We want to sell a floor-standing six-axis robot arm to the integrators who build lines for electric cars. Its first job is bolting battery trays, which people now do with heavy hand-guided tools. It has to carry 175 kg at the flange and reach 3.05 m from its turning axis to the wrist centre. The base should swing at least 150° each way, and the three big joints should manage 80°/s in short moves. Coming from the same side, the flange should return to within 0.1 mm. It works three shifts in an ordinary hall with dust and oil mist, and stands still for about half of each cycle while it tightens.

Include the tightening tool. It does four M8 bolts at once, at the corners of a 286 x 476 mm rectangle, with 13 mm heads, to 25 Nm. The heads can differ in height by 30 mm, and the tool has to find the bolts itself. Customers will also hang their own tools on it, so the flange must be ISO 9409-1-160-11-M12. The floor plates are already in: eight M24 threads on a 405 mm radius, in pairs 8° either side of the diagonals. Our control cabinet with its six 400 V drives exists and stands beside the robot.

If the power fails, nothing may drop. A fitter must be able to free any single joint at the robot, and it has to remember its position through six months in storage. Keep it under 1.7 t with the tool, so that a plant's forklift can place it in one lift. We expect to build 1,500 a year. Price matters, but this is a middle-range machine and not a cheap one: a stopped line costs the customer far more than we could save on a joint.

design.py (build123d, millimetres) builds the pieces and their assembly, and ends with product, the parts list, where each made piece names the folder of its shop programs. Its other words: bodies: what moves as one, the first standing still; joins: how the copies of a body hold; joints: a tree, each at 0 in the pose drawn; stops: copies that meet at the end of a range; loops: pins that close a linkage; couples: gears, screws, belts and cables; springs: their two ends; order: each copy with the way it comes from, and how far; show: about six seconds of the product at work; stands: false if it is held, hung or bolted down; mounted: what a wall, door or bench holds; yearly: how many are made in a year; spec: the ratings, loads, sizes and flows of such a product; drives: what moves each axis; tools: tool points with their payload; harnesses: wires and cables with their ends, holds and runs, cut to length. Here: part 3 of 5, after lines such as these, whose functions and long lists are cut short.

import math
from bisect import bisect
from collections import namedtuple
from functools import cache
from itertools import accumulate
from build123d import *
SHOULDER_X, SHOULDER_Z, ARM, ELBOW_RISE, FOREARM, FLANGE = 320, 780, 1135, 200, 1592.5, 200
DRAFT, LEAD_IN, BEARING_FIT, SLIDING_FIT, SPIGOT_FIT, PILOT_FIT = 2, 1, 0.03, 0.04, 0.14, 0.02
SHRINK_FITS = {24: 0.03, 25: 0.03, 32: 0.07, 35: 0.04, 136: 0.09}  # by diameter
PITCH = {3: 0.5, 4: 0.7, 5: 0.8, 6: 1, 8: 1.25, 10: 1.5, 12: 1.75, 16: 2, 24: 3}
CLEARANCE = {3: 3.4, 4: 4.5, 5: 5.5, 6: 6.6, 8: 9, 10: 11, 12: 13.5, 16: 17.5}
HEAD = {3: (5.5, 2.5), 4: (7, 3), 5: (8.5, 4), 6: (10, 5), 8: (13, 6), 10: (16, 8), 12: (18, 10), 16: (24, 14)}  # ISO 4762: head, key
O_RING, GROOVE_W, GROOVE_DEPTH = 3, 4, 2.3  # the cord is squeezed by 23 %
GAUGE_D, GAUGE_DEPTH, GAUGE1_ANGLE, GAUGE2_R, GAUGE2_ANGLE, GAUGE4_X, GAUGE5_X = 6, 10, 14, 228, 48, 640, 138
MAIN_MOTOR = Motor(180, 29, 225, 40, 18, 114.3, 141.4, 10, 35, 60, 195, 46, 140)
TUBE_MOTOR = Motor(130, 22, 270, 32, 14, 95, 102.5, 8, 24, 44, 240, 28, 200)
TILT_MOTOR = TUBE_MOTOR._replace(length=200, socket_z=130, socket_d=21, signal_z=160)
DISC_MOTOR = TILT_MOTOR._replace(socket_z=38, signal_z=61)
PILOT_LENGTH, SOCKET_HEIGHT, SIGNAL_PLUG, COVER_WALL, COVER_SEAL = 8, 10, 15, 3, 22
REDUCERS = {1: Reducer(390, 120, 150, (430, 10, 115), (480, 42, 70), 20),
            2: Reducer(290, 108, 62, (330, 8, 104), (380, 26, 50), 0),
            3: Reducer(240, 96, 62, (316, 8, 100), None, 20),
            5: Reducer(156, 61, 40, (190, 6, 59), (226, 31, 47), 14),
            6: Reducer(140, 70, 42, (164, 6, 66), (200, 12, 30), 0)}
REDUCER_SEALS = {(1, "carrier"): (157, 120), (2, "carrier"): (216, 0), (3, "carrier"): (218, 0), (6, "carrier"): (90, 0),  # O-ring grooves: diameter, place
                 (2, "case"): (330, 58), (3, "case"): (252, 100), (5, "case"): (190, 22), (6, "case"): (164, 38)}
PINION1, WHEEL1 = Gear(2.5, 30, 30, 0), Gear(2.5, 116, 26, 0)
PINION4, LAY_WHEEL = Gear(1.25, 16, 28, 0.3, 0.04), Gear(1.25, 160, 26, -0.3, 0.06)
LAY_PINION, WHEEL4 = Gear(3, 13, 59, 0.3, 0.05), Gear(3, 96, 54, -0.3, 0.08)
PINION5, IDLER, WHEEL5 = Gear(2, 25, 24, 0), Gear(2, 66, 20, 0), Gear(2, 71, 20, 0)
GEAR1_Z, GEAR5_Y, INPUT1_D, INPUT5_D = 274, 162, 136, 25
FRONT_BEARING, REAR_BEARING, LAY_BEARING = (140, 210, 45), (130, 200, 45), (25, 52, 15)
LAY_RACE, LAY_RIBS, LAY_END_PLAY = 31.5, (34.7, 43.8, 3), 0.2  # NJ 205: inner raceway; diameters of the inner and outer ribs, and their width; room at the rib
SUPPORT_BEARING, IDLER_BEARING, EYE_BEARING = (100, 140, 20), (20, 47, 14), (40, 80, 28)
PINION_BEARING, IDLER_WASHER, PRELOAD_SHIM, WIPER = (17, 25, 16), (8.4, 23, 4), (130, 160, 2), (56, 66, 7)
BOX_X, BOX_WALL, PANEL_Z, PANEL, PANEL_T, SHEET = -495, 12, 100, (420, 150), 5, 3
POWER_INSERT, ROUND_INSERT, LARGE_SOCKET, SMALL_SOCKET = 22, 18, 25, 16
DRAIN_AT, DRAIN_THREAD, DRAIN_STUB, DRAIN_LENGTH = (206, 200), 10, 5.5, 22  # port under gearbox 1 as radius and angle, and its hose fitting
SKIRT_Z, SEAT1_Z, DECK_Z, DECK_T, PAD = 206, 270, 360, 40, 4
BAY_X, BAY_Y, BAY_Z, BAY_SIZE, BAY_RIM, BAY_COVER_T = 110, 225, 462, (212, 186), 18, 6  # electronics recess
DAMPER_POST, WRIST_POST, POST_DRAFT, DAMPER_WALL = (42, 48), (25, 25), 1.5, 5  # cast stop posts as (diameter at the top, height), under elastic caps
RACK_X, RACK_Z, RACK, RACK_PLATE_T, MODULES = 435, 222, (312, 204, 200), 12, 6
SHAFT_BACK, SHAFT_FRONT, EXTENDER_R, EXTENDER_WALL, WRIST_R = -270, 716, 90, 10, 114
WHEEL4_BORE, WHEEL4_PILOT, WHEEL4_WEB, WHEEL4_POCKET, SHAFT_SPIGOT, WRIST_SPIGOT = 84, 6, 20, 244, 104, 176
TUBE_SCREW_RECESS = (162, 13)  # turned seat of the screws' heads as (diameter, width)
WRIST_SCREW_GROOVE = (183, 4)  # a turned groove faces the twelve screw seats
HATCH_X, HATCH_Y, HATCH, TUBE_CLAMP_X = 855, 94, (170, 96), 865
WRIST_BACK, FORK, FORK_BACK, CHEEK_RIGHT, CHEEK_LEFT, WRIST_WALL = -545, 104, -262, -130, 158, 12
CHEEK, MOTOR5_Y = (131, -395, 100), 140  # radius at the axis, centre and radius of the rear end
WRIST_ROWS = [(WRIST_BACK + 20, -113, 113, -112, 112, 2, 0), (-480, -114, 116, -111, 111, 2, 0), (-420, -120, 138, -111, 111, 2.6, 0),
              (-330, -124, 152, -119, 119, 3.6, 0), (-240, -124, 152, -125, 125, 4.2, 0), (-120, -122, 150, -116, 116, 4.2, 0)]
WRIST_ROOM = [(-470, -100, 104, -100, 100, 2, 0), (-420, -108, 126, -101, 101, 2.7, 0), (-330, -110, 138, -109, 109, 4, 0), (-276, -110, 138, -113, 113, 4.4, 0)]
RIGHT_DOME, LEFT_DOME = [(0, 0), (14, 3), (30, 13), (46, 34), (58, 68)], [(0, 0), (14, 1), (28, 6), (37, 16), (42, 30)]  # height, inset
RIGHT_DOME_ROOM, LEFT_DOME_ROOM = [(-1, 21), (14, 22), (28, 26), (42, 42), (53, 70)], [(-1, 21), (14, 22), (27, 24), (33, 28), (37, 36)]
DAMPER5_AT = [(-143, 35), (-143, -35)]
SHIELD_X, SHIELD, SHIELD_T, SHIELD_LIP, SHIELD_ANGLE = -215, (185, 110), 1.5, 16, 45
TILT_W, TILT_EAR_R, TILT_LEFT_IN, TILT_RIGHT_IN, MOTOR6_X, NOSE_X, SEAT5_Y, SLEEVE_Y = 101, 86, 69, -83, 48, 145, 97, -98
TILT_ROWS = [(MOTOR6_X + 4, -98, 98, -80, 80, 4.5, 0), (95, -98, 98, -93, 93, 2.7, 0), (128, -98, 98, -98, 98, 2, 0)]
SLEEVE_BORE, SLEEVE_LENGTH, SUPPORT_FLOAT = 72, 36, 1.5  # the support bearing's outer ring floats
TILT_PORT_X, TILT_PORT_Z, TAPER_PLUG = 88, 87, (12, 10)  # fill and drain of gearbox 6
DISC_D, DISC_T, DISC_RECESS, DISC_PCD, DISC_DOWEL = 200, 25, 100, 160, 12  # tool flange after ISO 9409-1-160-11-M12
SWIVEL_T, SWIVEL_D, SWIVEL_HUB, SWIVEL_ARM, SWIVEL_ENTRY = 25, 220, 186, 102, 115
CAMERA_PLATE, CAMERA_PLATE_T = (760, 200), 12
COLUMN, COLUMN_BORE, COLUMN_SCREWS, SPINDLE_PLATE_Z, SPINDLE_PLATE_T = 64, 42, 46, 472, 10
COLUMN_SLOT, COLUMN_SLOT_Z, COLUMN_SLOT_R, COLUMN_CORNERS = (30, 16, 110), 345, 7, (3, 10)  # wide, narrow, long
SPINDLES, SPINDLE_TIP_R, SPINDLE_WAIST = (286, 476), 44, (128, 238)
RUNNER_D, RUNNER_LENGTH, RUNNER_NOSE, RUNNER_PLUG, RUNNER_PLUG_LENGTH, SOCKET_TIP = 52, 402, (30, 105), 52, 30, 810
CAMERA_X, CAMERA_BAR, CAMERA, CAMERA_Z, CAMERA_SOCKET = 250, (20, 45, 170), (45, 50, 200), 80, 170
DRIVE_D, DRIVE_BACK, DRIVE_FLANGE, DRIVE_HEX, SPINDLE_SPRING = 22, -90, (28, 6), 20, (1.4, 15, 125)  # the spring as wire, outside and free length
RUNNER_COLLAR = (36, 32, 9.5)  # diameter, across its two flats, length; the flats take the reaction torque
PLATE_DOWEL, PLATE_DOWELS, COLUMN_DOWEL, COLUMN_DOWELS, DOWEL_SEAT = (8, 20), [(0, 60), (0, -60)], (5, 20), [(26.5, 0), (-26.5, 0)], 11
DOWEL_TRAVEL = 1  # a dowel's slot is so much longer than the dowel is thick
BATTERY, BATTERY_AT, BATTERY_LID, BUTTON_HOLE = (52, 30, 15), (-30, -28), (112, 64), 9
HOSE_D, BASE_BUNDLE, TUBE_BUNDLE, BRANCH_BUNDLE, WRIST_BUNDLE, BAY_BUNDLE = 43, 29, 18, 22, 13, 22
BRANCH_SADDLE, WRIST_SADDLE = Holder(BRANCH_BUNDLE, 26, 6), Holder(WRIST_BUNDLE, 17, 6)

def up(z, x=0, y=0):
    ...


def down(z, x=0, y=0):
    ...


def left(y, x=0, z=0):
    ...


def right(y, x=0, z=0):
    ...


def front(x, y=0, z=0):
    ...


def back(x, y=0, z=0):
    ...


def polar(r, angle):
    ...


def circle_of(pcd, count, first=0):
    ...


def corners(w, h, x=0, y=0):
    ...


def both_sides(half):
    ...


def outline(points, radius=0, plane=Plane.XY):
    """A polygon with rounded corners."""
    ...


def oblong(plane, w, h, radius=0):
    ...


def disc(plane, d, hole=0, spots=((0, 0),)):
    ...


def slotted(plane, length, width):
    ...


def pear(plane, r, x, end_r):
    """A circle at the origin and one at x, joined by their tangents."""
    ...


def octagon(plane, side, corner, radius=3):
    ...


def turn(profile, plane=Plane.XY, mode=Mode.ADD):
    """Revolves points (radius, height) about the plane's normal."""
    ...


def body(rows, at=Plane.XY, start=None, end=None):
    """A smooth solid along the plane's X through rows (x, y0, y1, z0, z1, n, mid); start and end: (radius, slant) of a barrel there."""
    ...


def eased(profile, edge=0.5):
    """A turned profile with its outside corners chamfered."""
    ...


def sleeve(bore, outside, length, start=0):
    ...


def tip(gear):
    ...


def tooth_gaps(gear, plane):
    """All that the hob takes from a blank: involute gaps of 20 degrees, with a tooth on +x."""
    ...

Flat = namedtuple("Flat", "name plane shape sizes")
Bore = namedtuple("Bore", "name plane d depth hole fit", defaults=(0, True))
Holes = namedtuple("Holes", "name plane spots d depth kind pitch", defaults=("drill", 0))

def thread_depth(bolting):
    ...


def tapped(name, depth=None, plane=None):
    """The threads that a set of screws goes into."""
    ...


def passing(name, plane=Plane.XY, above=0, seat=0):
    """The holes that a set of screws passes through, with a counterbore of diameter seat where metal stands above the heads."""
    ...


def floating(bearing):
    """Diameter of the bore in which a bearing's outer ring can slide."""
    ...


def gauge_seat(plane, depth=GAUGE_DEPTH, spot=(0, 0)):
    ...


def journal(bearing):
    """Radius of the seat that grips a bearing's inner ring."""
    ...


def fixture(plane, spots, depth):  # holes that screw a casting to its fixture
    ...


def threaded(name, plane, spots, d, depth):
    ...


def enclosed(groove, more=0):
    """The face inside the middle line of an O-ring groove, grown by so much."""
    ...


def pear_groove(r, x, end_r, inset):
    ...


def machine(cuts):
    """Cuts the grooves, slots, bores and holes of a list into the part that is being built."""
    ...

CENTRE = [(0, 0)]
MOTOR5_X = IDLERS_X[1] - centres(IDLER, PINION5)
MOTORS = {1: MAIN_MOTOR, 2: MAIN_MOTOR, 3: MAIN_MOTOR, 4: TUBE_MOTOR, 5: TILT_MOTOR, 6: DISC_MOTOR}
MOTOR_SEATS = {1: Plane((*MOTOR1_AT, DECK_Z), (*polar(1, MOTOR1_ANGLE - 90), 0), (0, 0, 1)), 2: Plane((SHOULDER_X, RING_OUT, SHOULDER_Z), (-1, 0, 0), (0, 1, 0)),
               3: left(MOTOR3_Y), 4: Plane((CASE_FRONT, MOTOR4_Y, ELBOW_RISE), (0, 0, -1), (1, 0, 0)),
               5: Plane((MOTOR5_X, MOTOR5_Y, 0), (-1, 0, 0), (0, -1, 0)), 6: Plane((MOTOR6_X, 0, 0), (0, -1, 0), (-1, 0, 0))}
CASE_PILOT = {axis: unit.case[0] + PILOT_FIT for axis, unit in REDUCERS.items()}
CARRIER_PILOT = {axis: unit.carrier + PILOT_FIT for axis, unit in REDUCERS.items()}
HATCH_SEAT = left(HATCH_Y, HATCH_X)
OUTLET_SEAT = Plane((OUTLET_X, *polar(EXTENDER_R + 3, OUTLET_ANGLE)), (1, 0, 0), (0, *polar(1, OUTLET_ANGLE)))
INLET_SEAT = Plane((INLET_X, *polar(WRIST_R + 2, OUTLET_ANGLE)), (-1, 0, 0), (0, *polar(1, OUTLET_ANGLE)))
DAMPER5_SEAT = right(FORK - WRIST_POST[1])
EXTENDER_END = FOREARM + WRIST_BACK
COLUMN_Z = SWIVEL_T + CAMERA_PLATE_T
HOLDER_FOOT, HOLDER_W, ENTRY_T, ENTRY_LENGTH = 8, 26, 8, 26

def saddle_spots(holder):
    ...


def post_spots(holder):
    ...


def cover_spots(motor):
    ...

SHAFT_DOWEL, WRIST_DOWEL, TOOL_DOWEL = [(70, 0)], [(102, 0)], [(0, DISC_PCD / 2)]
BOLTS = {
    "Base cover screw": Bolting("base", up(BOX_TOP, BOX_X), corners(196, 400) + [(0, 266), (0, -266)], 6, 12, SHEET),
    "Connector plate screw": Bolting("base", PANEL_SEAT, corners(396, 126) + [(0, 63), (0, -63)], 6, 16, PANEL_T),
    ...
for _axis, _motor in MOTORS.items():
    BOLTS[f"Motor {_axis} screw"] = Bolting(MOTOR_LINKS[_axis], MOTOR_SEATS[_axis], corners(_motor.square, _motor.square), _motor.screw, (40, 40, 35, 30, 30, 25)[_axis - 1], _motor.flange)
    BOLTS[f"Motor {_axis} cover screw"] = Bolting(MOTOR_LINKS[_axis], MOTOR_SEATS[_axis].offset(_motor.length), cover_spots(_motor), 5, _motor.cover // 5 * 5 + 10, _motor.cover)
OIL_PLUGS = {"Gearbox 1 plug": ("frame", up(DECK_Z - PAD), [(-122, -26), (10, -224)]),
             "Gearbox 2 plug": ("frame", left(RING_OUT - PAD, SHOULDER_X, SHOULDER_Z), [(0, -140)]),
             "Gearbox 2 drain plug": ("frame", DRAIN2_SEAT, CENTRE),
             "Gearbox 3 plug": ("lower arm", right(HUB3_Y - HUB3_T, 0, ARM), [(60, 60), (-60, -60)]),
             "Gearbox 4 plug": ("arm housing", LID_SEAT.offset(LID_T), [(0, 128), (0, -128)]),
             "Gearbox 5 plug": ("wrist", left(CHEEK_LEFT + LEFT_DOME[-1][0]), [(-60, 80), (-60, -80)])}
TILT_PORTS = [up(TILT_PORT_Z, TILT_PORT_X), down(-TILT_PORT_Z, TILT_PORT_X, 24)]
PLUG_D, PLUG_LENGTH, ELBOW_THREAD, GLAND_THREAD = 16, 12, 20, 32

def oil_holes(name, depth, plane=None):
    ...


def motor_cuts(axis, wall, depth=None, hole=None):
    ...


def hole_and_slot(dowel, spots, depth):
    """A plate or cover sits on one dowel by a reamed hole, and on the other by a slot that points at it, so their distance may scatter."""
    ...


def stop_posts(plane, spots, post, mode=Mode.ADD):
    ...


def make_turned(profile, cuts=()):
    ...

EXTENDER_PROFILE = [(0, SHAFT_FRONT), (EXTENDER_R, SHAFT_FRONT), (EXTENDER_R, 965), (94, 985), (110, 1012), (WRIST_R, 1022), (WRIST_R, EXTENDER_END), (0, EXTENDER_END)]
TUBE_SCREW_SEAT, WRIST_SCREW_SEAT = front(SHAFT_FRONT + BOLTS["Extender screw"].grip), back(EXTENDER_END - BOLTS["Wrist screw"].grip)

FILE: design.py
EXTENDER_CUTS = [
    Flat("Tube face", back(SHAFT_FRONT), "ring", (182, 96)), Bore("Tube pilot", back(SHAFT_FRONT), SHAFT_SPIGOT, 23, SHAFT_SPIGOT),
    Flat("Wrist face", front(EXTENDER_END), "ring", (230, 158)), Bore("Wrist pilot", front(EXTENDER_END), WRIST_SPIGOT, 6, 158),
    *passing("Extender screw", front(SHAFT_FRONT)), *passing("Wrist screw", back(EXTENDER_END)),
    Holes("Tube dowel", back(SHAFT_FRONT), SHAFT_DOWEL, 10, 12, "ream"), Holes("Wrist dowel", front(EXTENDER_END), WRIST_DOWEL, 10, 12, "ream"),
    tapped("Hatch screw"), threaded("Tool outlet", OUTLET_SEAT, CENTRE, ELBOW_THREAD, 17)]


@cache
def extender_skin():
    with BuildPart() as extender:
        turn(EXTENDER_PROFILE, front(0))
        extrude(oblong(HATCH_SEAT, *HATCH, 14), -26, taper=-4)
        extrude(disc(OUTLET_SEAT, 34), -8, taper=-55)
    return extender.part


@cache
def extender_room(stock=0):
    with BuildPart() as room:
        extrude(disc(TUBE_SCREW_SEAT.offset(stock), 2 * (EXTENDER_R - EXTENDER_WALL)), 330)
        extrude(disc(WRIST_SCREW_SEAT.offset(3), 23, spots=BOLTS["Wrist screw"].spots), 45)
        extrude(oblong(HATCH_SEAT, HATCH[0] - 44, HATCH[1] - 42, 12), 30, both=True)
    return room.part


def make_arm_extender():
    with BuildPart() as extender:
        add(extender_skin())
        add(extender_room(), mode=Mode.SUBTRACT)
        turn(sleeve(0, *TUBE_SCREW_RECESS), TUBE_SCREW_SEAT, Mode.SUBTRACT)
        turn(sleeve(WRIST_SCREW_GROOVE[0], 2 * WRIST_R, WRIST_SCREW_GROOVE[1]), WRIST_SCREW_SEAT, Mode.SUBTRACT)
        machine(EXTENDER_CUTS)
    return extender.part


def make_tube_hatch():
    with BuildPart() as hatch:
        extrude(oblong(Plane.XY, *HATCH, 14), SHEET)
        machine([*passing("Hatch screw"), *passing("Tube clamp screw", up(0, TUBE_CLAMP_X - HATCH_X))])
    return hatch.part


# Wrist
WRIST_FIXTURE, WRIST_LUG = [(-215, 78), (-215, -78)], left(FORK + 38, GAUGE5_X)
WRIST_CUTS = [
    Flat("Gear cover seat", left(CHEEK_LEFT), "pear", (*CHEEK, CHEEK[0])), Flat("Wrist cover seat", right(CHEEK_RIGHT), "pear", (*CHEEK, CHEEK[0])),
    Flat("Spigot end", back(WRIST_BACK - 5), "ring", (WRIST_SPIGOT + 8, 150)), Flat("Extender seat", back(WRIST_BACK), "spigot", (2 * WRIST_R + 2, WRIST_SPIGOT - SPIGOT_FIT, 5)),
    Bore("Gearbox 5 recess", left(CHEEK_LEFT), 228, CHEEK_LEFT - SEAT5_Y - 31, 180, False),
    Bore("Gearbox 5 pilot", left(SEAT5_Y + 31), CASE_PILOT[5], 24, CASE_PILOT[5]),
    Bore("Support bearing seat", right(CHEEK_RIGHT), floating(SUPPORT_BEARING), SUPPORT_BEARING[2] + SUPPORT_FLOAT, 124), gauge_seat(WRIST_LUG, 40),
    *motor_cuts(5, 10, 21), Bore("Pinion 5 relief", left(CHEEK_LEFT, MOTOR5_X), 102, CHEEK_LEFT - MOTOR5_Y - 10, 88, False),
    fixture(left(CHEEK_LEFT + 4), WRIST_FIXTURE, 70), fixture(right(CHEEK_RIGHT - 4), WRIST_FIXTURE, 42),
    *(Holes("Fixture screw seat", side, WRIST_FIXTURE, 20, 11) for side in (left(CHEEK_LEFT + 4), right(CHEEK_RIGHT - 4))),
    Holes("Idler axle seat", left(CHEEK_LEFT), BOLTS["Idler screw"].spots, 16, 6, "flat"), Holes("Dowel", back(WRIST_BACK), WRIST_DOWEL, 10, 14, "ream"),
    threaded("Tool inlet", INLET_SEAT, CENTRE, ELBOW_THREAD, 22),
    *(tapped(name) for name in ("Wrist screw", "Gearbox 5 case screw", "Idler screw", "Wrist cover screw", "Gear 5 cover screw", "Wrist clamp screw"))]


@cache
def wrist_skin():
    spigot = (WRIST_SPIGOT - SPIGOT_FIT) / 2
    with BuildPart() as wrist:
        extrude(pear(right(CHEEK_LEFT), *CHEEK), CHEEK_LEFT - CHEEK_RIGHT)
        add(body(WRIST_ROWS))
        turn([(0, -5), (spigot, -5), (spigot, 0), (WRIST_R, 0), (WRIST_R, 24), (WRIST_R - 10, 40), (0, 40)], front(WRIST_BACK))
        extrude(disc(INLET_SEAT, 34), -12, taper=-42)
        extrude(pear(WRIST_LUG, 10, -20, 18), -38)  # calibration lug
    return wrist.part


@cache
def wrist_room():
    end, half = CHEEK[1], CHEEK[2] - 18
    wall = FORK_BACK - WRIST_WALL
    with BuildPart() as room:
        with BuildSketch(right(MOTOR5_Y + 3)):
            with Locations((end, 0)):
                Circle(half)
            add(oblong(up(0, (end + wall) / 2 - 8), wall - end + 16, 2 * half - 4, 14))
        extrude(amount=MOTOR5_Y - CHEEK_RIGHT + 20)
        extrude(oblong(MOTOR_SEATS[5], TILT_MOTOR.side, TILT_MOTOR.side, 20), -5, mode=Mode.SUBTRACT)
        turn([(0, -30), (78, -30), (78, 32), (98, 46), (98, 96), (70, 140), (0, 140)], front(WRIST_BACK))
        add(body(WRIST_ROOM))
    return room.part


@cache
def wrist_fork():
    with BuildPart() as fork:
        extrude(oblong(up(0, FORK_BACK + 230), 460, 2 * FORK, 56), 160, both=True)
        extrude(disc(right(-90), 128), 56)
        stop_posts(DAMPER5_SEAT, DAMPER5_AT, WRIST_POST, Mode.SUBTRACT)
    return fork.part


def make_wrist_housing():
    with BuildPart() as wrist:
        add(wrist_skin())
        add(wrist_room(), mode=Mode.SUBTRACT)
        add(wrist_fork(), mode=Mode.SUBTRACT)
        machine(WRIST_CUTS)
    return wrist.part


def dome(rows):
    r, x, end_r = CHEEK
    return [pear(up(height), r - inset, x, end_r - min(inset, 21 + (inset - 21) * 0.55)) for height, inset in rows]


CHEEK_GROOVE = pear_groove(*CHEEK, 14.5)
COVER_THREADS = [(-255, 20), (-140, 25), (-140, -35)]
WRIST_COVER_CUTS = [*passing("Wrist cover screw", above=32, seat=18), Holes("Equipment thread", up(RIGHT_DOME[-1][0]), COVER_THREADS, 12, 16, "tap", PITCH[12])]
GEAR5_COVER_CUTS = [*passing("Gear 5 cover screw", above=34, seat=18), *oil_holes("Gearbox 5 plug", 16, up(LEFT_DOME[-1][0]))]


@cache
def wrist_cover_casting():
    with BuildPart() as cover:
        loft(dome(RIGHT_DOME))
        loft(dome(RIGHT_DOME_ROOM), mode=Mode.SUBTRACT)
        extrude(disc(up(RIGHT_DOME[-1][0] - 2), 26, spots=COVER_THREADS), -10, taper=10)
        extrude(disc(up(RIGHT_DOME[-1][0], -30), 108), 2, taper=45)
    return cover.part


@cache
def gear5_cover_casting():
    with BuildPart() as cover:
        loft(dome(LEFT_DOME))
        loft(dome(LEFT_DOME_ROOM), mode=Mode.SUBTRACT)
        extrude(disc(down(LEFT_DOME[-1][0] - 2), 30, spots=OIL_PLUGS["Gearbox 5 plug"][2]), 10, taper=10)
    return cover.part


def make_wrist_cover():
    with BuildPart() as cover:
        add(wrist_cover_casting())
        machine([CHEEK_GROOVE, *WRIST_COVER_CUTS])
    return cover.part


def make_gear_5_cover():
    with BuildPart() as cover:
        add(gear5_cover_casting())
        machine([CHEEK_GROOVE, *GEAR5_COVER_CUTS])
    return cover.part


SHIELD_FRONT, SHIELD_BEND = 20, 3


def make_heat_shield():
    length, width = SHIELD
    edge = SHIELD_FRONT - length
    with BuildPart() as shield:
        extrude(oblong(up(0, edge + length / 2), length, width), SHIELD_T)
        extrude(disc(Plane.XY, CLEARANCE[6], spots=saddle_spots(WRIST_SADDLE)), SHIELD_T, mode=Mode.SUBTRACT)
        bend = Axis((edge, 0, -SHIELD_BEND), (0, -1, 0))
        end = shield.faces().sort_by(Axis.X)[0]
        revolve(end, bend, SHIELD_ANGLE)
        extrude(end.rotate(bend, SHIELD_ANGLE), SHIELD_LIP)
    return shield.part


# Tilt housing and tool disc
TILT_FIXTURE = circle_of(122, 2, 90)

TILT_CUTS = [
    Flat("Gearbox 6 seat", front(NOSE_X), "ring", (DISC_D + 2, 156)), Bore("Gearbox 6 pilot", front(NOSE_X), CASE_PILOT[6], 42, 132),
    *motor_cuts(6, 24), Bore("Gearbox 5 pilot", left(TILT_W), CARRIER_PILOT[5], TILT_W - SEAT5_Y, 76),
    Bore("Support sleeve pilot", right(-TILT_W), 2 * journal(SUPPORT_BEARING) + SLIDING_FIT, TILT_W + SLEEVE_Y, 68),
    fixture(left(SEAT5_Y), [(0, 22), (0, -22)], 32), fixture(back(MOTOR6_X - 4), TILT_FIXTURE, 32), Holes("Fixture screw seat", back(MOTOR6_X - 4), TILT_FIXTURE, 20, 11),
    gauge_seat(left(DISC_D / 2, GAUGE5_X)), gauge_seat(up(DISC_D / 2, GAUGE5_X)), *(threaded("Oil port", port.offset(7), CENTRE, TAPER_PLUG[0], 37) for port in TILT_PORTS),
    tapped("Gearbox 5 carrier screw"), tapped("Support sleeve screw", 17), tapped("Gearbox 6 case screw"), tapped("Swivel arm screw")]


@cache
def tilt_skin():
    with BuildPart() as tilt:
        add(body(TILT_ROWS))
        turn([(0, 112), (92, 112), (DISC_D / 2, 124), (DISC_D / 2, NOSE_X), (0, NOSE_X)], front(0))
        extrude(oblong(MOTOR_SEATS[6], DISC_MOTOR.side, DISC_MOTOR.side, 16), -8)
        extrude(pear(right(TILT_W), TILT_EAR_R, 84, 36), TILT_W - TILT_LEFT_IN)
        extrude(pear(right(TILT_RIGHT_IN), TILT_EAR_R - 14, 84, 36), TILT_W + TILT_RIGHT_IN)
        extrude(oblong(down(-SWIVEL_ARM, 129), 26, 40, 6), -12)
    return tilt.part


@cache
def tilt_room():
    with BuildPart() as room:
        extrude(disc(front(MOTOR6_X + 24), 136), 90)
        extrude(disc(right(TILT_RIGHT_IN + 4), SLEEVE_BORE), 40)
        extrude(disc(left(SEAT5_Y - 10), 80), 30)
    return room.part


def make_tilt_housing():
    with BuildPart() as tilt:
        add(tilt_skin())
        add(tilt_room(), mode=Mode.SUBTRACT)
        machine(TILT_CUTS)
    return tilt.part


SUPPORT_SLEEVE = eased([(SLEEVE_BORE / 2, 0), (journal(SUPPORT_BEARING), 0), (journal(SUPPORT_BEARING), SLEEVE_Y - CHEEK_RIGHT), (55, SLEEVE_Y - CHEEK_RIGHT),
                        (55, SLEEVE_LENGTH), (SLEEVE_BORE / 2, SLEEVE_LENGTH)], 1)
SLEEVE_CUTS = passing("Support sleeve screw")
DISC_PILOT = REDUCERS[6].carrier + SLIDING_FIT
TOOL_DISC = eased([(0, -DISC_T), (DISC_PILOT / 2, -DISC_T), (DISC_PILOT / 2, -DISC_T - 3), (DISC_D / 2, -DISC_T - 3), (DISC_D / 2, 0),
                   (DISC_RECESS / 2, 0), (DISC_RECESS / 2, -8), (0, -8)], 1)
DISC_CUTS = [*passing("Gearbox 6 carrier screw", up(-DISC_T), DISC_T - 12), Holes("Tool thread", up(0), circle_of(DISC_PCD, 12, 90)[1:], 12, 32, "tap", PITCH[12]),
             Holes("Tool dowel", up(0), TOOL_DOWEL, DISC_DOWEL, 14, "ream"), gauge_seat(left(DISC_D / 2, 0, -18))]


def make_support_sleeve():
    return make_turned(SUPPORT_SLEEVE, SLEEVE_CUTS)


def make_tool_disc():
    return make_turned(TOOL_DISC, DISC_CUTS)


# Gears. Their flanks stay as hobbed and hardened, unground
def shrunk(d):
    return (d - SHRINK_FITS[d]) / 2


PINION1_FLOOR, PINION1_LENGTH, PINION4_FLOOR, PINION4_LENGTH = 26, 78, 64, 100
PINION4_NECK, PINION4_HUB, PINION4_FILLET, PINION4_TIP = (8.7, 46), (19, 60), 12, -17
LAY_SEAT, LAY_GAP, LAY_SHOULDER, LAY_END = 32, 1, 87, 103
WHEEL4_FLOOR, IDLER_BORE, IDLER_LIP = WHEEL4.width - WHEEL4_PILOT, IDLER_BEARING[1] - 0.02, 3
PINION1_BLANK = eased([(10, 0), (tip(PINION1), 0), (tip(PINION1), PINION1.width), (28, PINION1.width), (28, PINION1_LENGTH),
                       (shrunk(MAIN_MOTOR.shaft), PINION1_LENGTH), (shrunk(MAIN_MOTOR.shaft), PINION1_FLOOR), (10, PINION1_FLOOR)])
WHEEL1_BLANK = eased(sleeve(2 * shrunk(INPUT1_D), 2 * tip(WHEEL1), WHEEL1.width))
PINION4_BLANK = eased([(0, PINION4_TIP), (PINION_BEARING[0] / 2, PINION4_TIP), (PINION_BEARING[0] / 2, 0), (tip(PINION4), 0), (tip(PINION4), PINION4.width), (PINION4_NECK[0], PINION4.width),
                       PINION4_NECK, PINION4_HUB, (PINION4_HUB[0], PINION4_LENGTH), (shrunk(TUBE_MOTOR.shaft), PINION4_LENGTH), (shrunk(TUBE_MOTOR.shaft), PINION4_FLOOR), (0, PINION4_FLOOR)])
LAY_WHEEL_BLANK = eased(sleeve(2 * shrunk(LAY_SEAT), 2 * tip(LAY_WHEEL), LAY_WHEEL.width))  # the shrink fit bears 1,080 N m, 2.4 times the peak
LAYSHAFT_BLANK = eased([(0, -LAY_GAP - LAY_BEARING[2]), (journal(LAY_BEARING), -LAY_GAP - LAY_BEARING[2]), (journal(LAY_BEARING), -LAY_GAP), (LAY_SEAT / 2, -LAY_GAP), (LAY_SEAT / 2, 0),
                        (tip(LAY_PINION), 0), (tip(LAY_PINION), LAY_PINION.width), (LAY_SEAT / 2, LAY_PINION.width), (LAY_SEAT / 2, LAY_SHOULDER),
                        (journal(LAY_BEARING), LAY_SHOULDER), (journal(LAY_BEARING), LAY_END), (0, LAY_END)])
WHEEL4_BLANK = eased([(WHEEL4_POCKET / 2, 0), (tip(WHEEL4), 0), (tip(WHEEL4), WHEEL4.width), (REAR_BEARING[0] / 2, WHEEL4.width), (REAR_BEARING[0] / 2, WHEEL4_FLOOR),
                      (WHEEL4_BORE / 2, WHEEL4_FLOOR), (WHEEL4_BORE / 2, WHEEL4_FLOOR - WHEEL4_WEB), (WHEEL4_POCKET / 2, WHEEL4_FLOOR - WHEEL4_WEB)])
WHEEL4_CUTS = passing("Tube wheel screw", down(WHEEL4_FLOOR))
PINION5_BLANK = eased(sleeve(2 * shrunk(TILT_MOTOR.shaft), 2 * tip(PINION5), PINION5.width))
IDLER_BLANK = eased([(21, 0), (tip(IDLER), 0), (tip(IDLER), IDLER.width), (IDLER_BORE / 2, IDLER.width), (IDLER_BORE / 2, IDLER_LIP), (21, IDLER_LIP)])
WHEEL5_BLANK = eased(sleeve(2 * shrunk(INPUT5_D), 2 * tip(WHEEL5), WHEEL5.width))
IDLER_AXLE = eased([(4.5, -5), (7.93, -5), (7.93, 0), (13.5, 0), (13.5, 7), (IDLER_BEARING[0] / 2, 7), (IDLER_BEARING[0] / 2, 20.5), (4.5, 20.5)])


def make_gear(blank, gear):
    with BuildPart() as piece:
        turn(blank)
        extrude(tooth_gaps(gear, Plane.XY), gear.width, dir=(0, 0, 1), mode=Mode.SUBTRACT)
    return piece.part


def make_pinion_1():
    return make_gear(PINION1_BLANK, PINION1)


def make_centre_wheel():
    return make_gear(WHEEL1_BLANK, WHEEL1)


def make_pinion_4():
    """Its tip runs in a needle bearing in the gear cover."""
    with BuildPart() as pinion:
        add(make_gear(PINION4_BLANK, PINION4))
        fillet(pinion.edges().filter_by(GeomType.CIRCLE).filter_by_position(Axis.Z, PINION4_NECK[1] - 1, PINION4_NECK[1] + 1), PINION4_FILLET)
    return pinion.part


def make_lay_wheel():
    return make_gear(LAY_WHEEL_BLANK, LAY_WHEEL)


def make_layshaft():
    return make_gear(LAYSHAFT_BLANK, LAY_PINION)


def make_tube_wheel():
    with BuildPart() as wheel:
        add(make_gear(WHEEL4_BLANK, WHEEL4))
        machine(WHEEL4_CUTS)
    return wheel.part


def make_pinion_5():
    return make_gear(PINION5_BLANK, PINION5)


def make_idler():
    return make_gear(IDLER_BLANK, IDLER)


def make_tilt_wheel():
    return make_gear(WHEEL5_BLANK, WHEEL5)


def make_idler_axle():
    return make_turned(IDLER_AXLE)


# Tightening tool and its rack. Two dowels at each joint place the sockets from the flange.
def column_dowels(plane):
    return Holes("Column dowel", plane, COLUMN_DOWELS, COLUMN_DOWEL[0], DOWEL_SEAT + 1, "ream")


RACK_PLATE_CUTS = [*passing("Rack plate screw"), tapped("Rack screw", RACK_PLATE_T + 3, up(RACK_PLATE_T))]
CAMERA_PLATE_CUTS = [*passing("Column head screw", down(CAMERA_PLATE_T)), *passing("Camera bar screw", down(CAMERA_PLATE_T)), *passing("Tool screw", up(-SWIVEL_T)),
                     *hole_and_slot(COLUMN_DOWEL, COLUMN_DOWELS, CAMERA_PLATE_T), *hole_and_slot(PLATE_DOWEL, PLATE_DOWELS, CAMERA_PLATE_T)]
SPINDLE_PLATE_CUTS = [*passing("Column foot screw"), *hole_and_slot(COLUMN_DOWEL, COLUMN_DOWELS, SPINDLE_PLATE_T)]
RUNNER_SEATS = [Pos(x, y) * Rot(0, 0, math.degrees(math.atan2(-y, -x))) for x, y in corners(*SPINDLES)]
COLUMN_LENGTH = SPINDLE_PLATE_Z - COLUMN_Z
COLUMN_CUTS = [tapped("Column head screw", plane=down(0)), tapped("Column foot screw", plane=up(COLUMN_LENGTH)), tapped("Parking fork screw", plane=left(COLUMN / 2, 0, 60)),
               column_dowels(down(0)), column_dowels(up(COLUMN_LENGTH))]
CAMERA_BAR_CUTS = [Holes("Bar thread", down(0), [(0, 12), (0, -12)], 6, 15, "tap", PITCH[6]), *passing("Camera screw left", back(CAMERA_BAR[0] / 2, 0, 150 - COLUMN_Z))]
PARKING_FORK, PARKING_WINDOW = (76, 150, 20), (60, 56, 46)
PARKING_CUTS = [Holes("Parking fork screw", right(0), BOLTS["Parking fork screw"].spots, CLEARANCE[6], 20),
                Holes("Driver hole", left(PARKING_FORK[1]), BOLTS["Parking fork screw"].spots, 11, 78), Holes("Parking pin hole", up(10), [(0, 98), (0, 130)], 16, 21)]


def make_rack_plate():
    with BuildPart() as plate:
        extrude(oblong(Plane.XY, RACK[0], RACK[1] + 40, 8), RACK_PLATE_T)
        machine(RACK_PLATE_CUTS)
    return plate.part


def make_camera_plate():
    with BuildPart() as plate:
        with BuildSketch():
            SlotOverall(*CAMERA_PLATE)
            Circle(18, mode=Mode.SUBTRACT)
        extrude(amount=CAMERA_PLATE_T)
        machine(CAMERA_PLATE_CUTS)
    return plate.part


def runner_collar(play=0):
    d, flats, _ = RUNNER_COLLAR
    with BuildSketch() as collar:
        Circle((d + play) / 2)
        Rectangle(2 * d, flats + play, mode=Mode.INTERSECT)
    return collar.sketch


def make_spindle_plate():
    x, y = SPINDLES[0] / 2, SPINDLES[1] / 2
    a, b, c = (Vector(x, y) + Vector(*polar(SPINDLE_TIP_R, angle)) for angle in (-25, 45, 115))
    with BuildPart() as plate:
        with BuildSketch():
            with BuildLine():
                for i, j in ((1, 1), (-1, 1), (-1, -1), (1, -1)):
                    ThreePointArc(*((i * p.X, j * p.Y) for p in (a, b, c)))
                for side in (1, -1):
                    ThreePointArc((side * a.X, a.Y), (side * SPINDLE_WAIST[0], 0), (side * a.X, -a.Y))
                    ThreePointArc((c.X, side * c.Y), (0, side * SPINDLE_WAIST[1]), (-c.X, side * c.Y))
            make_face()
            with Locations(*RUNNER_SEATS):
                add(runner_collar(0.2), mode=Mode.SUBTRACT)
        extrude(amount=SPINDLE_PLATE_T)
        machine(SPINDLE_PLATE_CUTS)
    return plate.part


def make_tool_column():
    wide, narrow, long = COLUMN_SLOT
    with BuildPart() as column:
        extrude(octagon(Plane.XY, COLUMN, COLUMN_CORNERS[0], 0), COLUMN_LENGTH)
        extrude(octagon(Plane.XY, COLUMN_BORE, COLUMN_CORNERS[1], 0), COLUMN_LENGTH, mode=Mode.SUBTRACT)
        extrude(oblong(right(0, 0, COLUMN_SLOT_Z), wide, long, COLUMN_SLOT_R), COLUMN, both=True, mode=Mode.SUBTRACT)
        extrude(oblong(front(0, 0, COLUMN_SLOT_Z), narrow, long, COLUMN_SLOT_R), COLUMN, both=True, mode=Mode.SUBTRACT)
        machine(COLUMN_CUTS)
    return column.part


def make_camera_bar():
    with BuildPart() as bar:
        extrude(oblong(Plane.XY, *CAMERA_BAR[:2]), CAMERA_BAR[2])
        machine(CAMERA_BAR_CUTS)
    return bar.part


def make_parking_fork():
    width, length, thick = PARKING_FORK
    with BuildPart() as fork:
        extrude(oblong(up(-thick / 2, 0, length / 2), width, length, 4), thick)
        extrude(oblong(up(-thick / 2, 0, PARKING_WINDOW[2]), *PARKING_WINDOW[:2], 1.5), thick, mode=Mode.SUBTRACT)
        machine(PARKING_CUTS)
    return fork.part


# Motors: z runs back from the flange, and the power and signal sockets are on +x.
def notched(plane, side, notch, radius):
    a, b = side / 2, side / 2 - notch
    return outline(both_sides([(a, b), (b, b), (b, a), (-b, a), (-b, b), (-a, b)]), radius, plane)


def receptacle(d):
    """The shell and insert of a round socket, for a plug of diameter d."""
    return [(0, 0), (d / 2 + 1, 0), (d / 2 + 1, SOCKET_HEIGHT), (d / 2 - 2, SOCKET_HEIGHT), (d / 2 - 2, SOCKET_HEIGHT - 1), (0, SOCKET_HEIGHT - 1)]


def motor_rooms(motor):
    """Radius inside the housing; where the winding begins and ends, and where brake and resolver begin."""
    return motor.side / 2 - 15, motor.flange + 10, motor.length - 72, motor.length - 56, motor.length - 18


def face_groove(d, z, way):
    return sleeve(d - GROOVE_W, d + GROOVE_W, way * GROOVE_DEPTH, z)


def cover_seal(motor):
    return motor.side - 2 * COVER_SEAL


def make_motor_housing(motor):
    r, start, end, brake, _ = motor_rooms(motor)
    shaft, pilot, groove = motor.shaft / 2 + 0.03, motor.pilot / 2 - 0.02, motor.pilot / 2 - GROOVE_DEPTH
    with BuildPart() as housing:
        extrude(oblong(Plane.XY, motor.side, motor.side, 12), motor.flange)
        extrude(notched(Plane.XY, motor.side, motor.notch, 6), motor.length)
        turn([(0, 0), (pilot, 0), (pilot, -2), (groove, -2), (groove, -6), (pilot, -6), (pilot - 0.5, -PILOT_LENGTH), (0, -PILOT_LENGTH)])
        turn(receptacle(motor.socket_d), front(motor.side / 2, 0, motor.socket_z))
        turn(receptacle(SIGNAL_PLUG), front(motor.side / 2, 0, motor.signal_z))
        turn([(0, -PILOT_LENGTH), (shaft, -PILOT_LENGTH), (shaft, start), (r, start), (r, end), (shaft, end), (shaft, brake), (r, brake), (r, motor.length), (0, motor.length)], mode=Mode.SUBTRACT)
        turn(sleeve(motor.shaft + 42, 2 * r + 2, 8, motor.length - 8))
        turn(face_groove(cover_seal(motor), motor.length, -1), mode=Mode.SUBTRACT)
        extrude(disc(Plane.XY, CLEARANCE[motor.screw], spots=corners(motor.square, motor.square)), motor.flange, mode=Mode.SUBTRACT)
        extrude(disc(up(motor.length), 5, spots=cover_spots(motor)), -14, mode=Mode.SUBTRACT)
    return housing.part


def make_winding(motor):
    r, start, end, *_ = motor_rooms(motor)
    return make_turned(sleeve(1.2 * r + 1.5, 2 * r, end - start, start))


def make_rotor(motor):
    r, start, end, *_ = motor_rooms(motor)
    shaft, drum = motor.shaft / 2, 0.6 * r
    return make_turned(eased([(0, -motor.shaft_length), (shaft, -motor.shaft_length), (shaft, start + 0.1), (shaft + 3, start + 0.1), (shaft + 3, start + 12), (drum, start + 12), (drum, end - 12),
                              (shaft + 3, end - 12), (shaft + 3, end - 0.1), (shaft, end - 0.1), (shaft, motor.length + 8), (0, motor.length + 8)]))


def make_brake(motor):
    r, _, _, brake, resolver = motor_rooms(motor)
    return make_turned(sleeve(motor.shaft + 0.6, 2 * r, resolver - brake, brake))


def make_resolver(motor):
    return make_turned(sleeve(motor.shaft + 1, motor.shaft + 36, 24, motor_rooms(motor)[4]))


def motor_cover_cuts(motor):
    return [Holes("Cover screw", up(motor.cover), cover_spots(motor), CLEARANCE[5], motor.cover + 1)]


def cover_pins(motor):
    return [Pos(*spot) * make_turned([(0, 0), (2.7, 0), (2.1, motor.cover), (0, motor.cover)]) for spot in cover_spots(motor)]


@cache
def motor_cover_casting(motor):
    lean, height = 2 * motor.cover * math.tan(math.radians(DRAFT)), motor.cover - COVER_WALL
    inner = motor.side - 2 * COVER_WALL
    with BuildPart() as room:
        loft([notched(Plane.XY, inner, motor.notch, 5), notched(up(height), inner - lean, motor.notch, 5)])
        for x, y in cover_spots(motor):
            extrude(oblong(Plane((x, y, 0), (x, y, 0), (0, 0, 1)).shift_origin(Vector(x, y) * (1 + 5 / math.hypot(x, y))), 19.5, 9.5, 4.5), height, taper=-1.5, mode=Mode.SUBTRACT)
        r = cover_seal(motor) / 2
        turn([(r - 1.4, 0), (r + 1.4, 0), (r + 2.1, height), (r - 2.1, height)], mode=Mode.SUBTRACT)  # this wall stands on the O-ring
    with BuildPart() as cover:
        loft([notched(Plane.XY, motor.side, motor.notch, 6), notched(up(motor.cover - 2), motor.side - lean, motor.notch, 6), notched(up(motor.cover), motor.side - lean - 4, motor.notch, 6)], ruled=True)
        add([room.part, *cover_pins(motor)], mode=Mode.SUBTRACT)
    return cover.part


def make_motor_cover(motor):
    with BuildPart() as cover:
        add(motor_cover_casting(motor))
        machine(motor_cover_cuts(motor))
    return cover.part


def make_main_motor_cover():
    return make_motor_cover(MAIN_MOTOR)


def make_wrist_motor_cover():
    return make_motor_cover(TUBE_MOTOR)


# Reducers, with z inward from the output face
INPUT_COLLAR, DRAIN_SEAT = 40, up(REDUCERS[1].case[2], *polar(*DRAIN_AT))


def reducer_holes(axis, part):
    """The screw holes of a case or carrier as (places, diameter, from, to, tapped)."""
    unit, bolting = REDUCERS[axis], BOLTS[f"Gearbox {axis} {part} screw"]
    depth = thread_depth(bolting)
    if part == "case":
        return [(bolting.spots, CLEARANCE[bolting.m], *unit.flange[1:], False) if unit.flange else (bolting.spots, bolting.m, unit.case[2], unit.case[2] - depth, True)]
    if not unit.sink:
        return [(bolting.spots, bolting.m, 0, depth, True)]
    holes = [(bolting.spots, CLEARANCE[bolting.m], 0, unit.length, False), (bolting.spots, HEAD[bolting.m][0] + 2, unit.length - unit.sink, unit.length, False)]
    return holes + [(BOLTS["Cable tube screw"].spots, 6, unit.length, unit.length - 15, True)] * (axis == 1)


def main_bearing_places(unit):
    return unit.case[1] + 6, min(unit.case[2], unit.length) - 6 - unit.length // 6


def on_spigot(d):
    """Mean diameter of the O-ring that lies in a spigot's groove."""
    return d - 2 * GROOVE_DEPTH + O_RING


def reducer_seal(axis, part):
    """The groove in a case or carrier, and the mean diameter and place of its O-ring."""
    d, z = REDUCER_SEALS[axis, part]
    if d == REDUCERS[axis].case[0]:
        return sleeve(d - 2 * GROOVE_DEPTH, d, GROOVE_W, z - GROOVE_W / 2), on_spigot(d), z
    way = -1 if z else 1
    return face_groove(d, z, way), d, z + way * (GROOVE_DEPTH - O_RING / 2)


def make_reducer(axis, part):
    unit = REDUCERS[axis]
    with BuildPart() as piece:
        if part == "case":
            for d, start, end in filter(None, (unit.case, unit.flange)):
                turn(eased(sleeve(unit.carrier + 1, d - 0.02, end - start, start), 1))
        else:
            turn(eased(sleeve(0, unit.carrier - 0.02, unit.length), 1))
            extrude(disc(up(10 * (axis == 5)), unit.bore), unit.length, mode=Mode.SUBTRACT)
            if axis in (1, 5):
                turn(sleeve(0, unit.bore + 6, 8.2, INPUT_COLLAR - 0.1), mode=Mode.SUBTRACT)
        play = 0.05 * (part == "carrier")
        for z in main_bearing_places(unit):
            turn(sleeve(unit.carrier - 6 - 2 * play, unit.carrier + 16, unit.length // 6 + 2 * play, z - play), mode=Mode.SUBTRACT)
        for spots, d, start, end, _ in reducer_holes(axis, part):
            extrude(disc(up(start), d, spots=spots), end - start, mode=Mode.SUBTRACT)
        if (axis, part) == (1, "case"):
            extrude(disc(DRAIN_SEAT, DRAIN_THREAD), -2 * DRAIN_STUB, mode=Mode.SUBTRACT)
        if (axis, part) in REDUCER_SEALS:
            turn(reducer_seal(axis, part)[0], mode=Mode.SUBTRACT)
    return piece.part


def make_main_bearing(axis):
    unit = REDUCERS[axis]
    return make_turned(sleeve(unit.carrier - 6, unit.carrier + 16, unit.length // 6))


def make_input_gear(axis):
    """The reducer's input; on axes 2, 3 and 6 it is shrunk on the motor's shaft and drawn from the motor's flange."""
    r, motor = REDUCERS[axis].bore / 2 - 0.05, MOTORS[axis]
    collar = [(r, INPUT_COLLAR), (r + 3, INPUT_COLLAR), (r + 3, INPUT_COLLAR + 8), (r, INPUT_COLLAR + 8)]
    if axis == 1:
        neck = SEAT1_Z - GEAR1_Z
        return make_turned(eased([(59, neck - WHEEL1.width), (INPUT1_D / 2, neck - WHEEL1.width), (INPUT1_D / 2, neck), (r, neck), *collar, (r, 70), (59, 70)]))
    if axis == 5:
        neck = GEAR5_Y - SEAT5_Y
        return make_turned(eased([(0, 10.1), (r, 10.1), *collar, (r, neck), (INPUT5_D / 2, neck), (INPUT5_D / 2, neck + WHEEL5.width), (0, neck + WHEEL5.width)]))
    end, shaft = -2.1 * motor.shaft_length, shrunk(motor.shaft)
    return make_turned(eased([(0, end), (r - 1, end), (r - 1, -10), (shaft, -10), (shaft, -motor.shaft_length), (0, -motor.shaft_length)]))


# Standard parts
@cache
def make_screw(m, length, standard="ISO4762"):
    head, key = HEAD[m]
    with BuildPart() as screw:
        shank = [(0, -length), (m / 2 - 0.5, -length), (m / 2, 0.5 - length)]
        if standard == "ISO4762":
            turn([*shank, (m / 2, 0), (head / 2, 0), (head / 2, 0.9 * m), (head / 2 - 0.09 * m, m), (0, m)])
        elif standard == "ISO4026":
            turn([*shank, (m / 2, -0.5), (m / 2 - 0.5, 0), (0, 0)])
        else:
            turn([*shank, (m / 2, -0.62 * m), (1.12 * m, 0), (0, 0)])
        with BuildSketch(up(m * (standard == "ISO4762"))):
            RegularPolygon({"ISO4762": key, "ISO4026": m / 2}.get(standard, key - 1) / 2, 6, major_radius=False)
        extrude(amount=-0.5 * m, mode=Mode.SUBTRACT)
    return screw.part


@cache
def make_bearing(size, ring):
    bore, outside, width = size
    race, lip = (bore / 2 + share * (outside - bore) / 2 for share in (0.3, 0.72))
    track = lambda r: [(r, 0.3 * width), (r - 1.5, 0.5 * width), (r, 0.7 * width)]
    if ring == "inner":
        return make_turned(eased([(bore / 2, 0), (race, 0), *track(race), (race, width), (bore / 2, width)]))
    return make_turned([(lip, 0), (outside / 2 - 0.5, 0), (outside / 2, 0.5), (outside / 2, width - 0.5), (outside / 2 - 0.5, width), (lip, width), (lip, width - 1),
                        (race + 0.04, width - 1), *track(race + 0.04)[::-1], (race + 0.04, 1), (lip, 1)])


@cache
def make_layshaft_bearing(ring):
    """The rollers stay in the outer ring; the inner ring has one rib, and slides into them."""
    (bore, outside, width), (inner_rib, outer_rib, rib), race = LAY_BEARING, LAY_RIBS, LAY_RACE / 2
    if ring == "inner":
        face = width - rib + LAY_END_PLAY
        return make_turned(eased([(bore / 2, 0), (race - LEAD_IN, 0), (race, rib - LEAD_IN), (race, face), (inner_rib / 2, face), (inner_rib / 2, width), (bore / 2, width)]))
    rollers = race + SLIDING_FIT / 2
    return make_turned(eased([(outer_rib / 2, 0), (outside / 2, 0), (outside / 2, width), (outer_rib / 2, width),
                              (outer_rib / 2, width - rib), (rollers, width - rib), (rollers, rib), (outer_rib / 2, rib)]))


def make_seal(size):
    bore, outside, width = size
    a, b = bore / 2, outside / 2
    return make_turned([(a + 1, 0), (b + 0.1, 0), (b + 0.1, width), (b - 2.5, width), (b - 2.5, 3), (a + 3.5, 3), (a + 3.5, width - 2), (a + 1.5, width - 2), (a - 0.2, width - 4)])


def make_o_ring(d, z=0):
    with BuildPart() as ring:
        with Locations((0, 0, z)):
            Torus(d / 2, O_RING / 2)
    return ring.part


def make_laid_ring(groove):
    """An O-ring as it lies in a cover's groove."""
    line = enclosed(groove._replace(plane=groove.plane.offset(O_RING / 2 - GROOVE_DEPTH))).wire()
    with BuildPart() as ring:
        sweep(disc(Plane(line @ 0, groove.plane.z_dir, line % 0), O_RING), line)
    return ring.part


def make_button_cap():
    r = BUTTON_HOLE / 2
    return make_turned([(0, -2.8), (1.8, -2.8), (1.8, 1.2), (r - 1, 1.2), (r - 1, -7.5), (r, -7.5), (r + 0.4, -BAY_COVER_T), (r + 0.15, -BAY_COVER_T), (r + 0.15, 0), (r + 2, 0), (r + 1, 2), (0, 2)])


def make_dowel(d, length):
    return make_turned(eased(sleeve(0, d, length), 0.1 * d))


def make_wiper():
    a, b, width = WIPER[0] / 2, WIPER[1] / 2, WIPER[2]
    return make_turned([(a + 0.6, 0), (b + 0.1, 0), (b + 0.1, width), (b - 1.5, width), (b - 1.5, 4), (a + 2, 4), (a + 0.6, width), (a - 0.25, width)])


def make_taper_plug():  # its taper of 1:16 is not drawn
    d, length = TAPER_PLUG
    with BuildPart() as plug:
        turn(eased(sleeve(0, d, length, -length)))
        with BuildSketch():
            RegularPolygon(3, 6, major_radius=False)
        extrude(amount=-5, mode=Mode.SUBTRACT)
    return plug.part


def make_drain_fitting():
    with BuildPart() as fitting:
        turn([(0, -DRAIN_STUB), (DRAIN_THREAD / 2, -DRAIN_STUB), (DRAIN_THREAD / 2, 0), (7, 0), (7, DRAIN_LENGTH), (0, DRAIN_LENGTH)])
        with BuildSketch():
            RegularPolygon(7.5, 6, major_radius=False)
        extrude(amount=8)
        extrude(disc(Plane.XY, 7), DRAIN_LENGTH, both=True, mode=Mode.SUBTRACT)
    return fitting.part


def make_drain_union():  # drawn with its cap on, as one piece
    with BuildPart() as union:
        turn([(4, -ROUND_INSERT), (SMALL_SOCKET / 2, -ROUND_INSERT), (SMALL_SOCKET / 2, 0), (11, 0), (11, 4), (8, 4), (8, 12), (0, 12), (0, 4), (4, 4)])
        with BuildSketch(up(7)):
            RegularPolygon(9.5, 6, major_radius=False)
        extrude(amount=12)
    return union.part


def make_lock_nut(thread, outside, height):
    with BuildPart() as nut:
        turn(eased(sleeve(thread, outside, height)))
        with PolarLocations(outside / 2, 4):
            Box(outside / 12, outside / 11 + 1, 2 * height, mode=Mode.SUBTRACT)
    return nut.part


def make_oil_plug():
    with BuildPart() as plug:
        turn(eased([(0, -PLUG_LENGTH), (PLUG_D / 2, -PLUG_LENGTH), (PLUG_D / 2, 0), (10.5, 0), (10.5, 3), (0, 3)]))
        with BuildSketch(up(3)):
            RegularPolygon(4, 6, major_radius=False)
        extrude(amount=-7, mode=Mode.SUBTRACT)
    return plug.part


def damper_radius(post, wall):
    return round(post[0] / 2 + post[1] * math.tan(math.radians(POST_DRAFT)) + wall)


def make_damper(post, hole=0, wall=DAMPER_WALL):
    top, mouth = post[0] / 2 + 0.1, 1 - post[1]
    r = top - mouth * math.tan(math.radians(POST_DRAFT))
    outside = damper_radius(post, wall)
    return make_turned([(hole / 2, 0), (top, 0), (r, mouth), (outside, mouth), (outside, DAMPER_WALL - 2), (outside - 2, DAMPER_WALL), (hole / 2, DAMPER_WALL)])


def make_bearing_cap():
    r = EYE_BEARING[1] / 2 + 0.045
    return make_turned([(r - 3, 0), (r, 0), (r, 21), (r - 5, 26), (0, 26), (0, 23), (r - 6, 23), (r - 3, 20)])


def make_holder(holder, saddle=True):
    """A conduit holder: a saddle is screwed down through its foot, a post from below."""
    r = holder.bore / 2 + 6
    spots = saddle_spots(holder) if saddle else post_spots(holder)
    with BuildPart() as clamp:
        extrude(disc(front(0, 0, holder.rise), 2 * r), HOLDER_W / 2, both=True)
        extrude(oblong(Plane.XY, HOLDER_W, 1.4 * r), holder.rise)
        extrude(oblong(Plane.XY, HOLDER_W, 2 * (spots[0][1] + holder.screw + 1), 4), HOLDER_FOOT if saddle else 19)
        extrude(disc(Plane.XY, CLEARANCE[holder.screw] if saddle else holder.screw, spots=spots), 16, mode=Mode.SUBTRACT)
        turn(bell_mouthed(holder.bore, HOLDER_W), front(-HOLDER_W / 2, 0, holder.rise), Mode.SUBTRACT)
    return clamp.part


def bell_mouthed(bore, length):
    return [(0, 0), (bore / 2 + 3, 0), (bore / 2, 7), (bore / 2, length - 7), (bore / 2 + 3, length), (0, length)]


def make_cable_entry(bore, d, spots, rise=0):
    with BuildPart() as entry:
        extrude(disc(Plane.XY, d), ENTRY_T)
        for spot in spots:
            if math.hypot(*spot) > d / 2:
                extrude(pear(Plane((0, 0, 0), (*spot, 0), (0, 0, 1)), 40, math.hypot(*spot), 11), ENTRY_T)
        if rise:
            turn([(0, 0), (50, 0), (bore / 2 + 19, rise + 4), (0, rise + 4)])
            turn([(0, 0), (46, 0), (bore / 2 + 15, rise), (0, rise)], mode=Mode.SUBTRACT)
        extrude(disc(up(rise), bore + 34), ENTRY_LENGTH, taper=15)
        turn(bell_mouthed(bore, ENTRY_LENGTH), up(rise), Mode.SUBTRACT)
        extrude(disc(Plane.XY, CLEARANCE[6], spots=spots), ENTRY_T, mode=Mode.SUBTRACT)
    return entry.part


def make_gland():
    with BuildPart() as gland:
        turn([(0, -12), (GLAND_THREAD / 2, -12), (GLAND_THREAD / 2, 6), (17, 6), (17, 12), (14, 16), (0, 16)])
        with BuildSketch():
            RegularPolygon(18, 6, major_radius=False)
        extrude(amount=6)
        turn(bell_mouthed(BAY_BUNDLE, 28), up(-12), Mode.SUBTRACT)
    return gland.part


ELBOW_HEIGHT, ELBOW_REACH, ELBOW_STUB = 22, 26, 14


def make_elbow_socket():
    with BuildPart() as elbow:
        turn(eased([(0, -ELBOW_STUB), (ELBOW_THREAD / 2, -ELBOW_STUB), (ELBOW_THREAD / 2, 0), (14, 0), (14, ELBOW_HEIGHT + 14), (0, ELBOW_HEIGHT + 14)], 1))
        extrude(disc(front(0, 0, ELBOW_HEIGHT), 23), ELBOW_REACH)
    return elbow.part


def make_power_socket():
    with BuildPart() as socket:
        extrude(oblong(Plane.XY, 142, 45, 4), 5)
        extrude(oblong(Plane.XY, 120, 43, 5), 29)
        extrude(oblong(up(14), 112, 35, 3), 15, mode=Mode.SUBTRACT)
        extrude(oblong(up(-POWER_INSERT), 104, 30, 2), 46)
        extrude(disc(Plane.XY, CLEARANCE[4], spots=corners(130, 32)), 5, mode=Mode.SUBTRACT)
    return socket.part


def make_round_socket(thread=LARGE_SOCKET, nose=23):
    r, n = thread / 2, nose / 2
    return make_turned([(0, -ROUND_INSERT), (r, -ROUND_INSERT), (r, 0), (r + 4.5, 0), (r + 4.5, 4), (n, 4), (n, 20), (n - 2, 20), (n - 2, 8), (0, 8)])


def make_board_post(length):
    with BuildPart() as post:
        with BuildSketch():
            RegularPolygon(2.75, 6, major_radius=False)
            Circle(1.5, mode=Mode.SUBTRACT)
        extrude(amount=-length)
    return post.part


def make_battery():
    with BuildPart() as battery:
        extrude(oblong(up(0, *BATTERY_AT), *BATTERY[:2], 4), -BATTERY[2])
    return battery.part


def make_battery_holder():
    length, width, height = BATTERY
    with BuildPart() as holder:
        extrude(oblong(up(0, *BATTERY_AT), length + 16, width + 4, 4), -7)
        extrude(oblong(up(0, *BATTERY_AT), length - 16, width + 4), -height - 1.5)
        extrude(oblong(up(0, *BATTERY_AT), length + 0.4, width + 0.4, 4), -height, mode=Mode.SUBTRACT)
        extrude(disc(Plane.XY, 3, spots=BOLTS["Battery screw"].spots), -7, mode=Mode.SUBTRACT)
    return holder.part


RACK_SOCKETS, RACK_SOCKET_Z = {"rack mains": (-110, 28), "rack field": (-65, SIGNAL_PLUG), "rack tool": (-25, 21)}, 34  # place and plug's diameter


def make_rack():
    width, height, depth = RACK
    pitch = (width - 12) / MODULES
    with BuildPart() as rack:
        extrude(oblong(Plane.XY, width, height + 40, 6), 4)
        extrude(oblong(Plane.XY, width, height, 3), depth - 8)
        for k in range(MODULES):
            x = (k - (MODULES - 1) / 2) * pitch
            extrude(oblong(up(62, x), pitch - 14, height + 10, 3), depth - 62)
            extrude(oblong(up(depth, x, 16), pitch - 30, height - 60, 3), 7)
            extrude(disc(up(depth, x, 24 - height / 2), 22), 12)
        extrude(oblong(up(20, 0, height / 2), width - 62, 28, 3), 22)  # cable rail
        for x, d in RACK_SOCKETS.values():
            turn(receptacle(d), right(-height / 2, x, RACK_SOCKET_Z))
        extrude(disc(Plane.XY, CLEARANCE[8], spots=BOLTS["Rack screw"].spots), 4, mode=Mode.SUBTRACT)
    return rack.part

def make_swivel_rotor():
    r = SWIVEL_HUB / 2
    with BuildPart() as rotor:
        turn([(0, -3), (20, -3), (20, -6), (DISC_RECESS / 2 - 0.02, -6), (DISC_RECESS / 2 - 0.02, 0), (r, 0), (r, 8), (r + 3, 12.5), (r, 17), (r, SWIVEL_T), (0, SWIVEL_T)])
        extrude(disc(Plane.XY, CLEARANCE[12], spots=BOLTS["Tool screw"].spots), SWIVEL_T, mode=Mode.SUBTRACT)
        radial = Plane((*TOOL_DOWEL[0], 0), (*TOOL_DOWEL[0], 0), (0, 0, 1))  # the spigot centres the rotor, and the dowel only keeps it from turning
        extrude(slotted(radial, DISC_DOWEL + DOWEL_TRAVEL, DISC_DOWEL + PILOT_FIT), 14, mode=Mode.SUBTRACT)
        extrude(disc(up(SWIVEL_T), PLATE_DOWEL[0], spots=PLATE_DOWELS), -DOWEL_SEAT, mode=Mode.SUBTRACT)
    return rotor.part


def make_swivel_stator():
    r = SWIVEL_HUB / 2 + 0.05
    with BuildPart() as stator:
        turn([(r, 1), (SWIVEL_D / 2, 1), (SWIVEL_D / 2, SWIVEL_T - 1), (r, SWIVEL_T - 1), (r, 17), (r + 3, 12.5), (r, 8)])
        extrude(oblong(right(-SWIVEL_ARM, 0, SWIVEL_ENTRY - FLANGE + 54), 44, 108, 6), 26)
        extrude(disc(right(-SWIVEL_ARM, 0, 130 - FLANGE), CLEARANCE[6]), 26, mode=Mode.SUBTRACT)
    return stator.part


def drive_profile(play=0):
    (flange, thick), low, high = DRIVE_FLANGE, DRIVE_BACK - play, RUNNER_NOSE[1]
    return [(0, low), (flange / 2 + play, low), (flange / 2 + play, DRIVE_BACK + thick + play), (DRIVE_D / 2 + play, DRIVE_BACK + thick + play), (DRIVE_D / 2 + play, high), (0, high)]
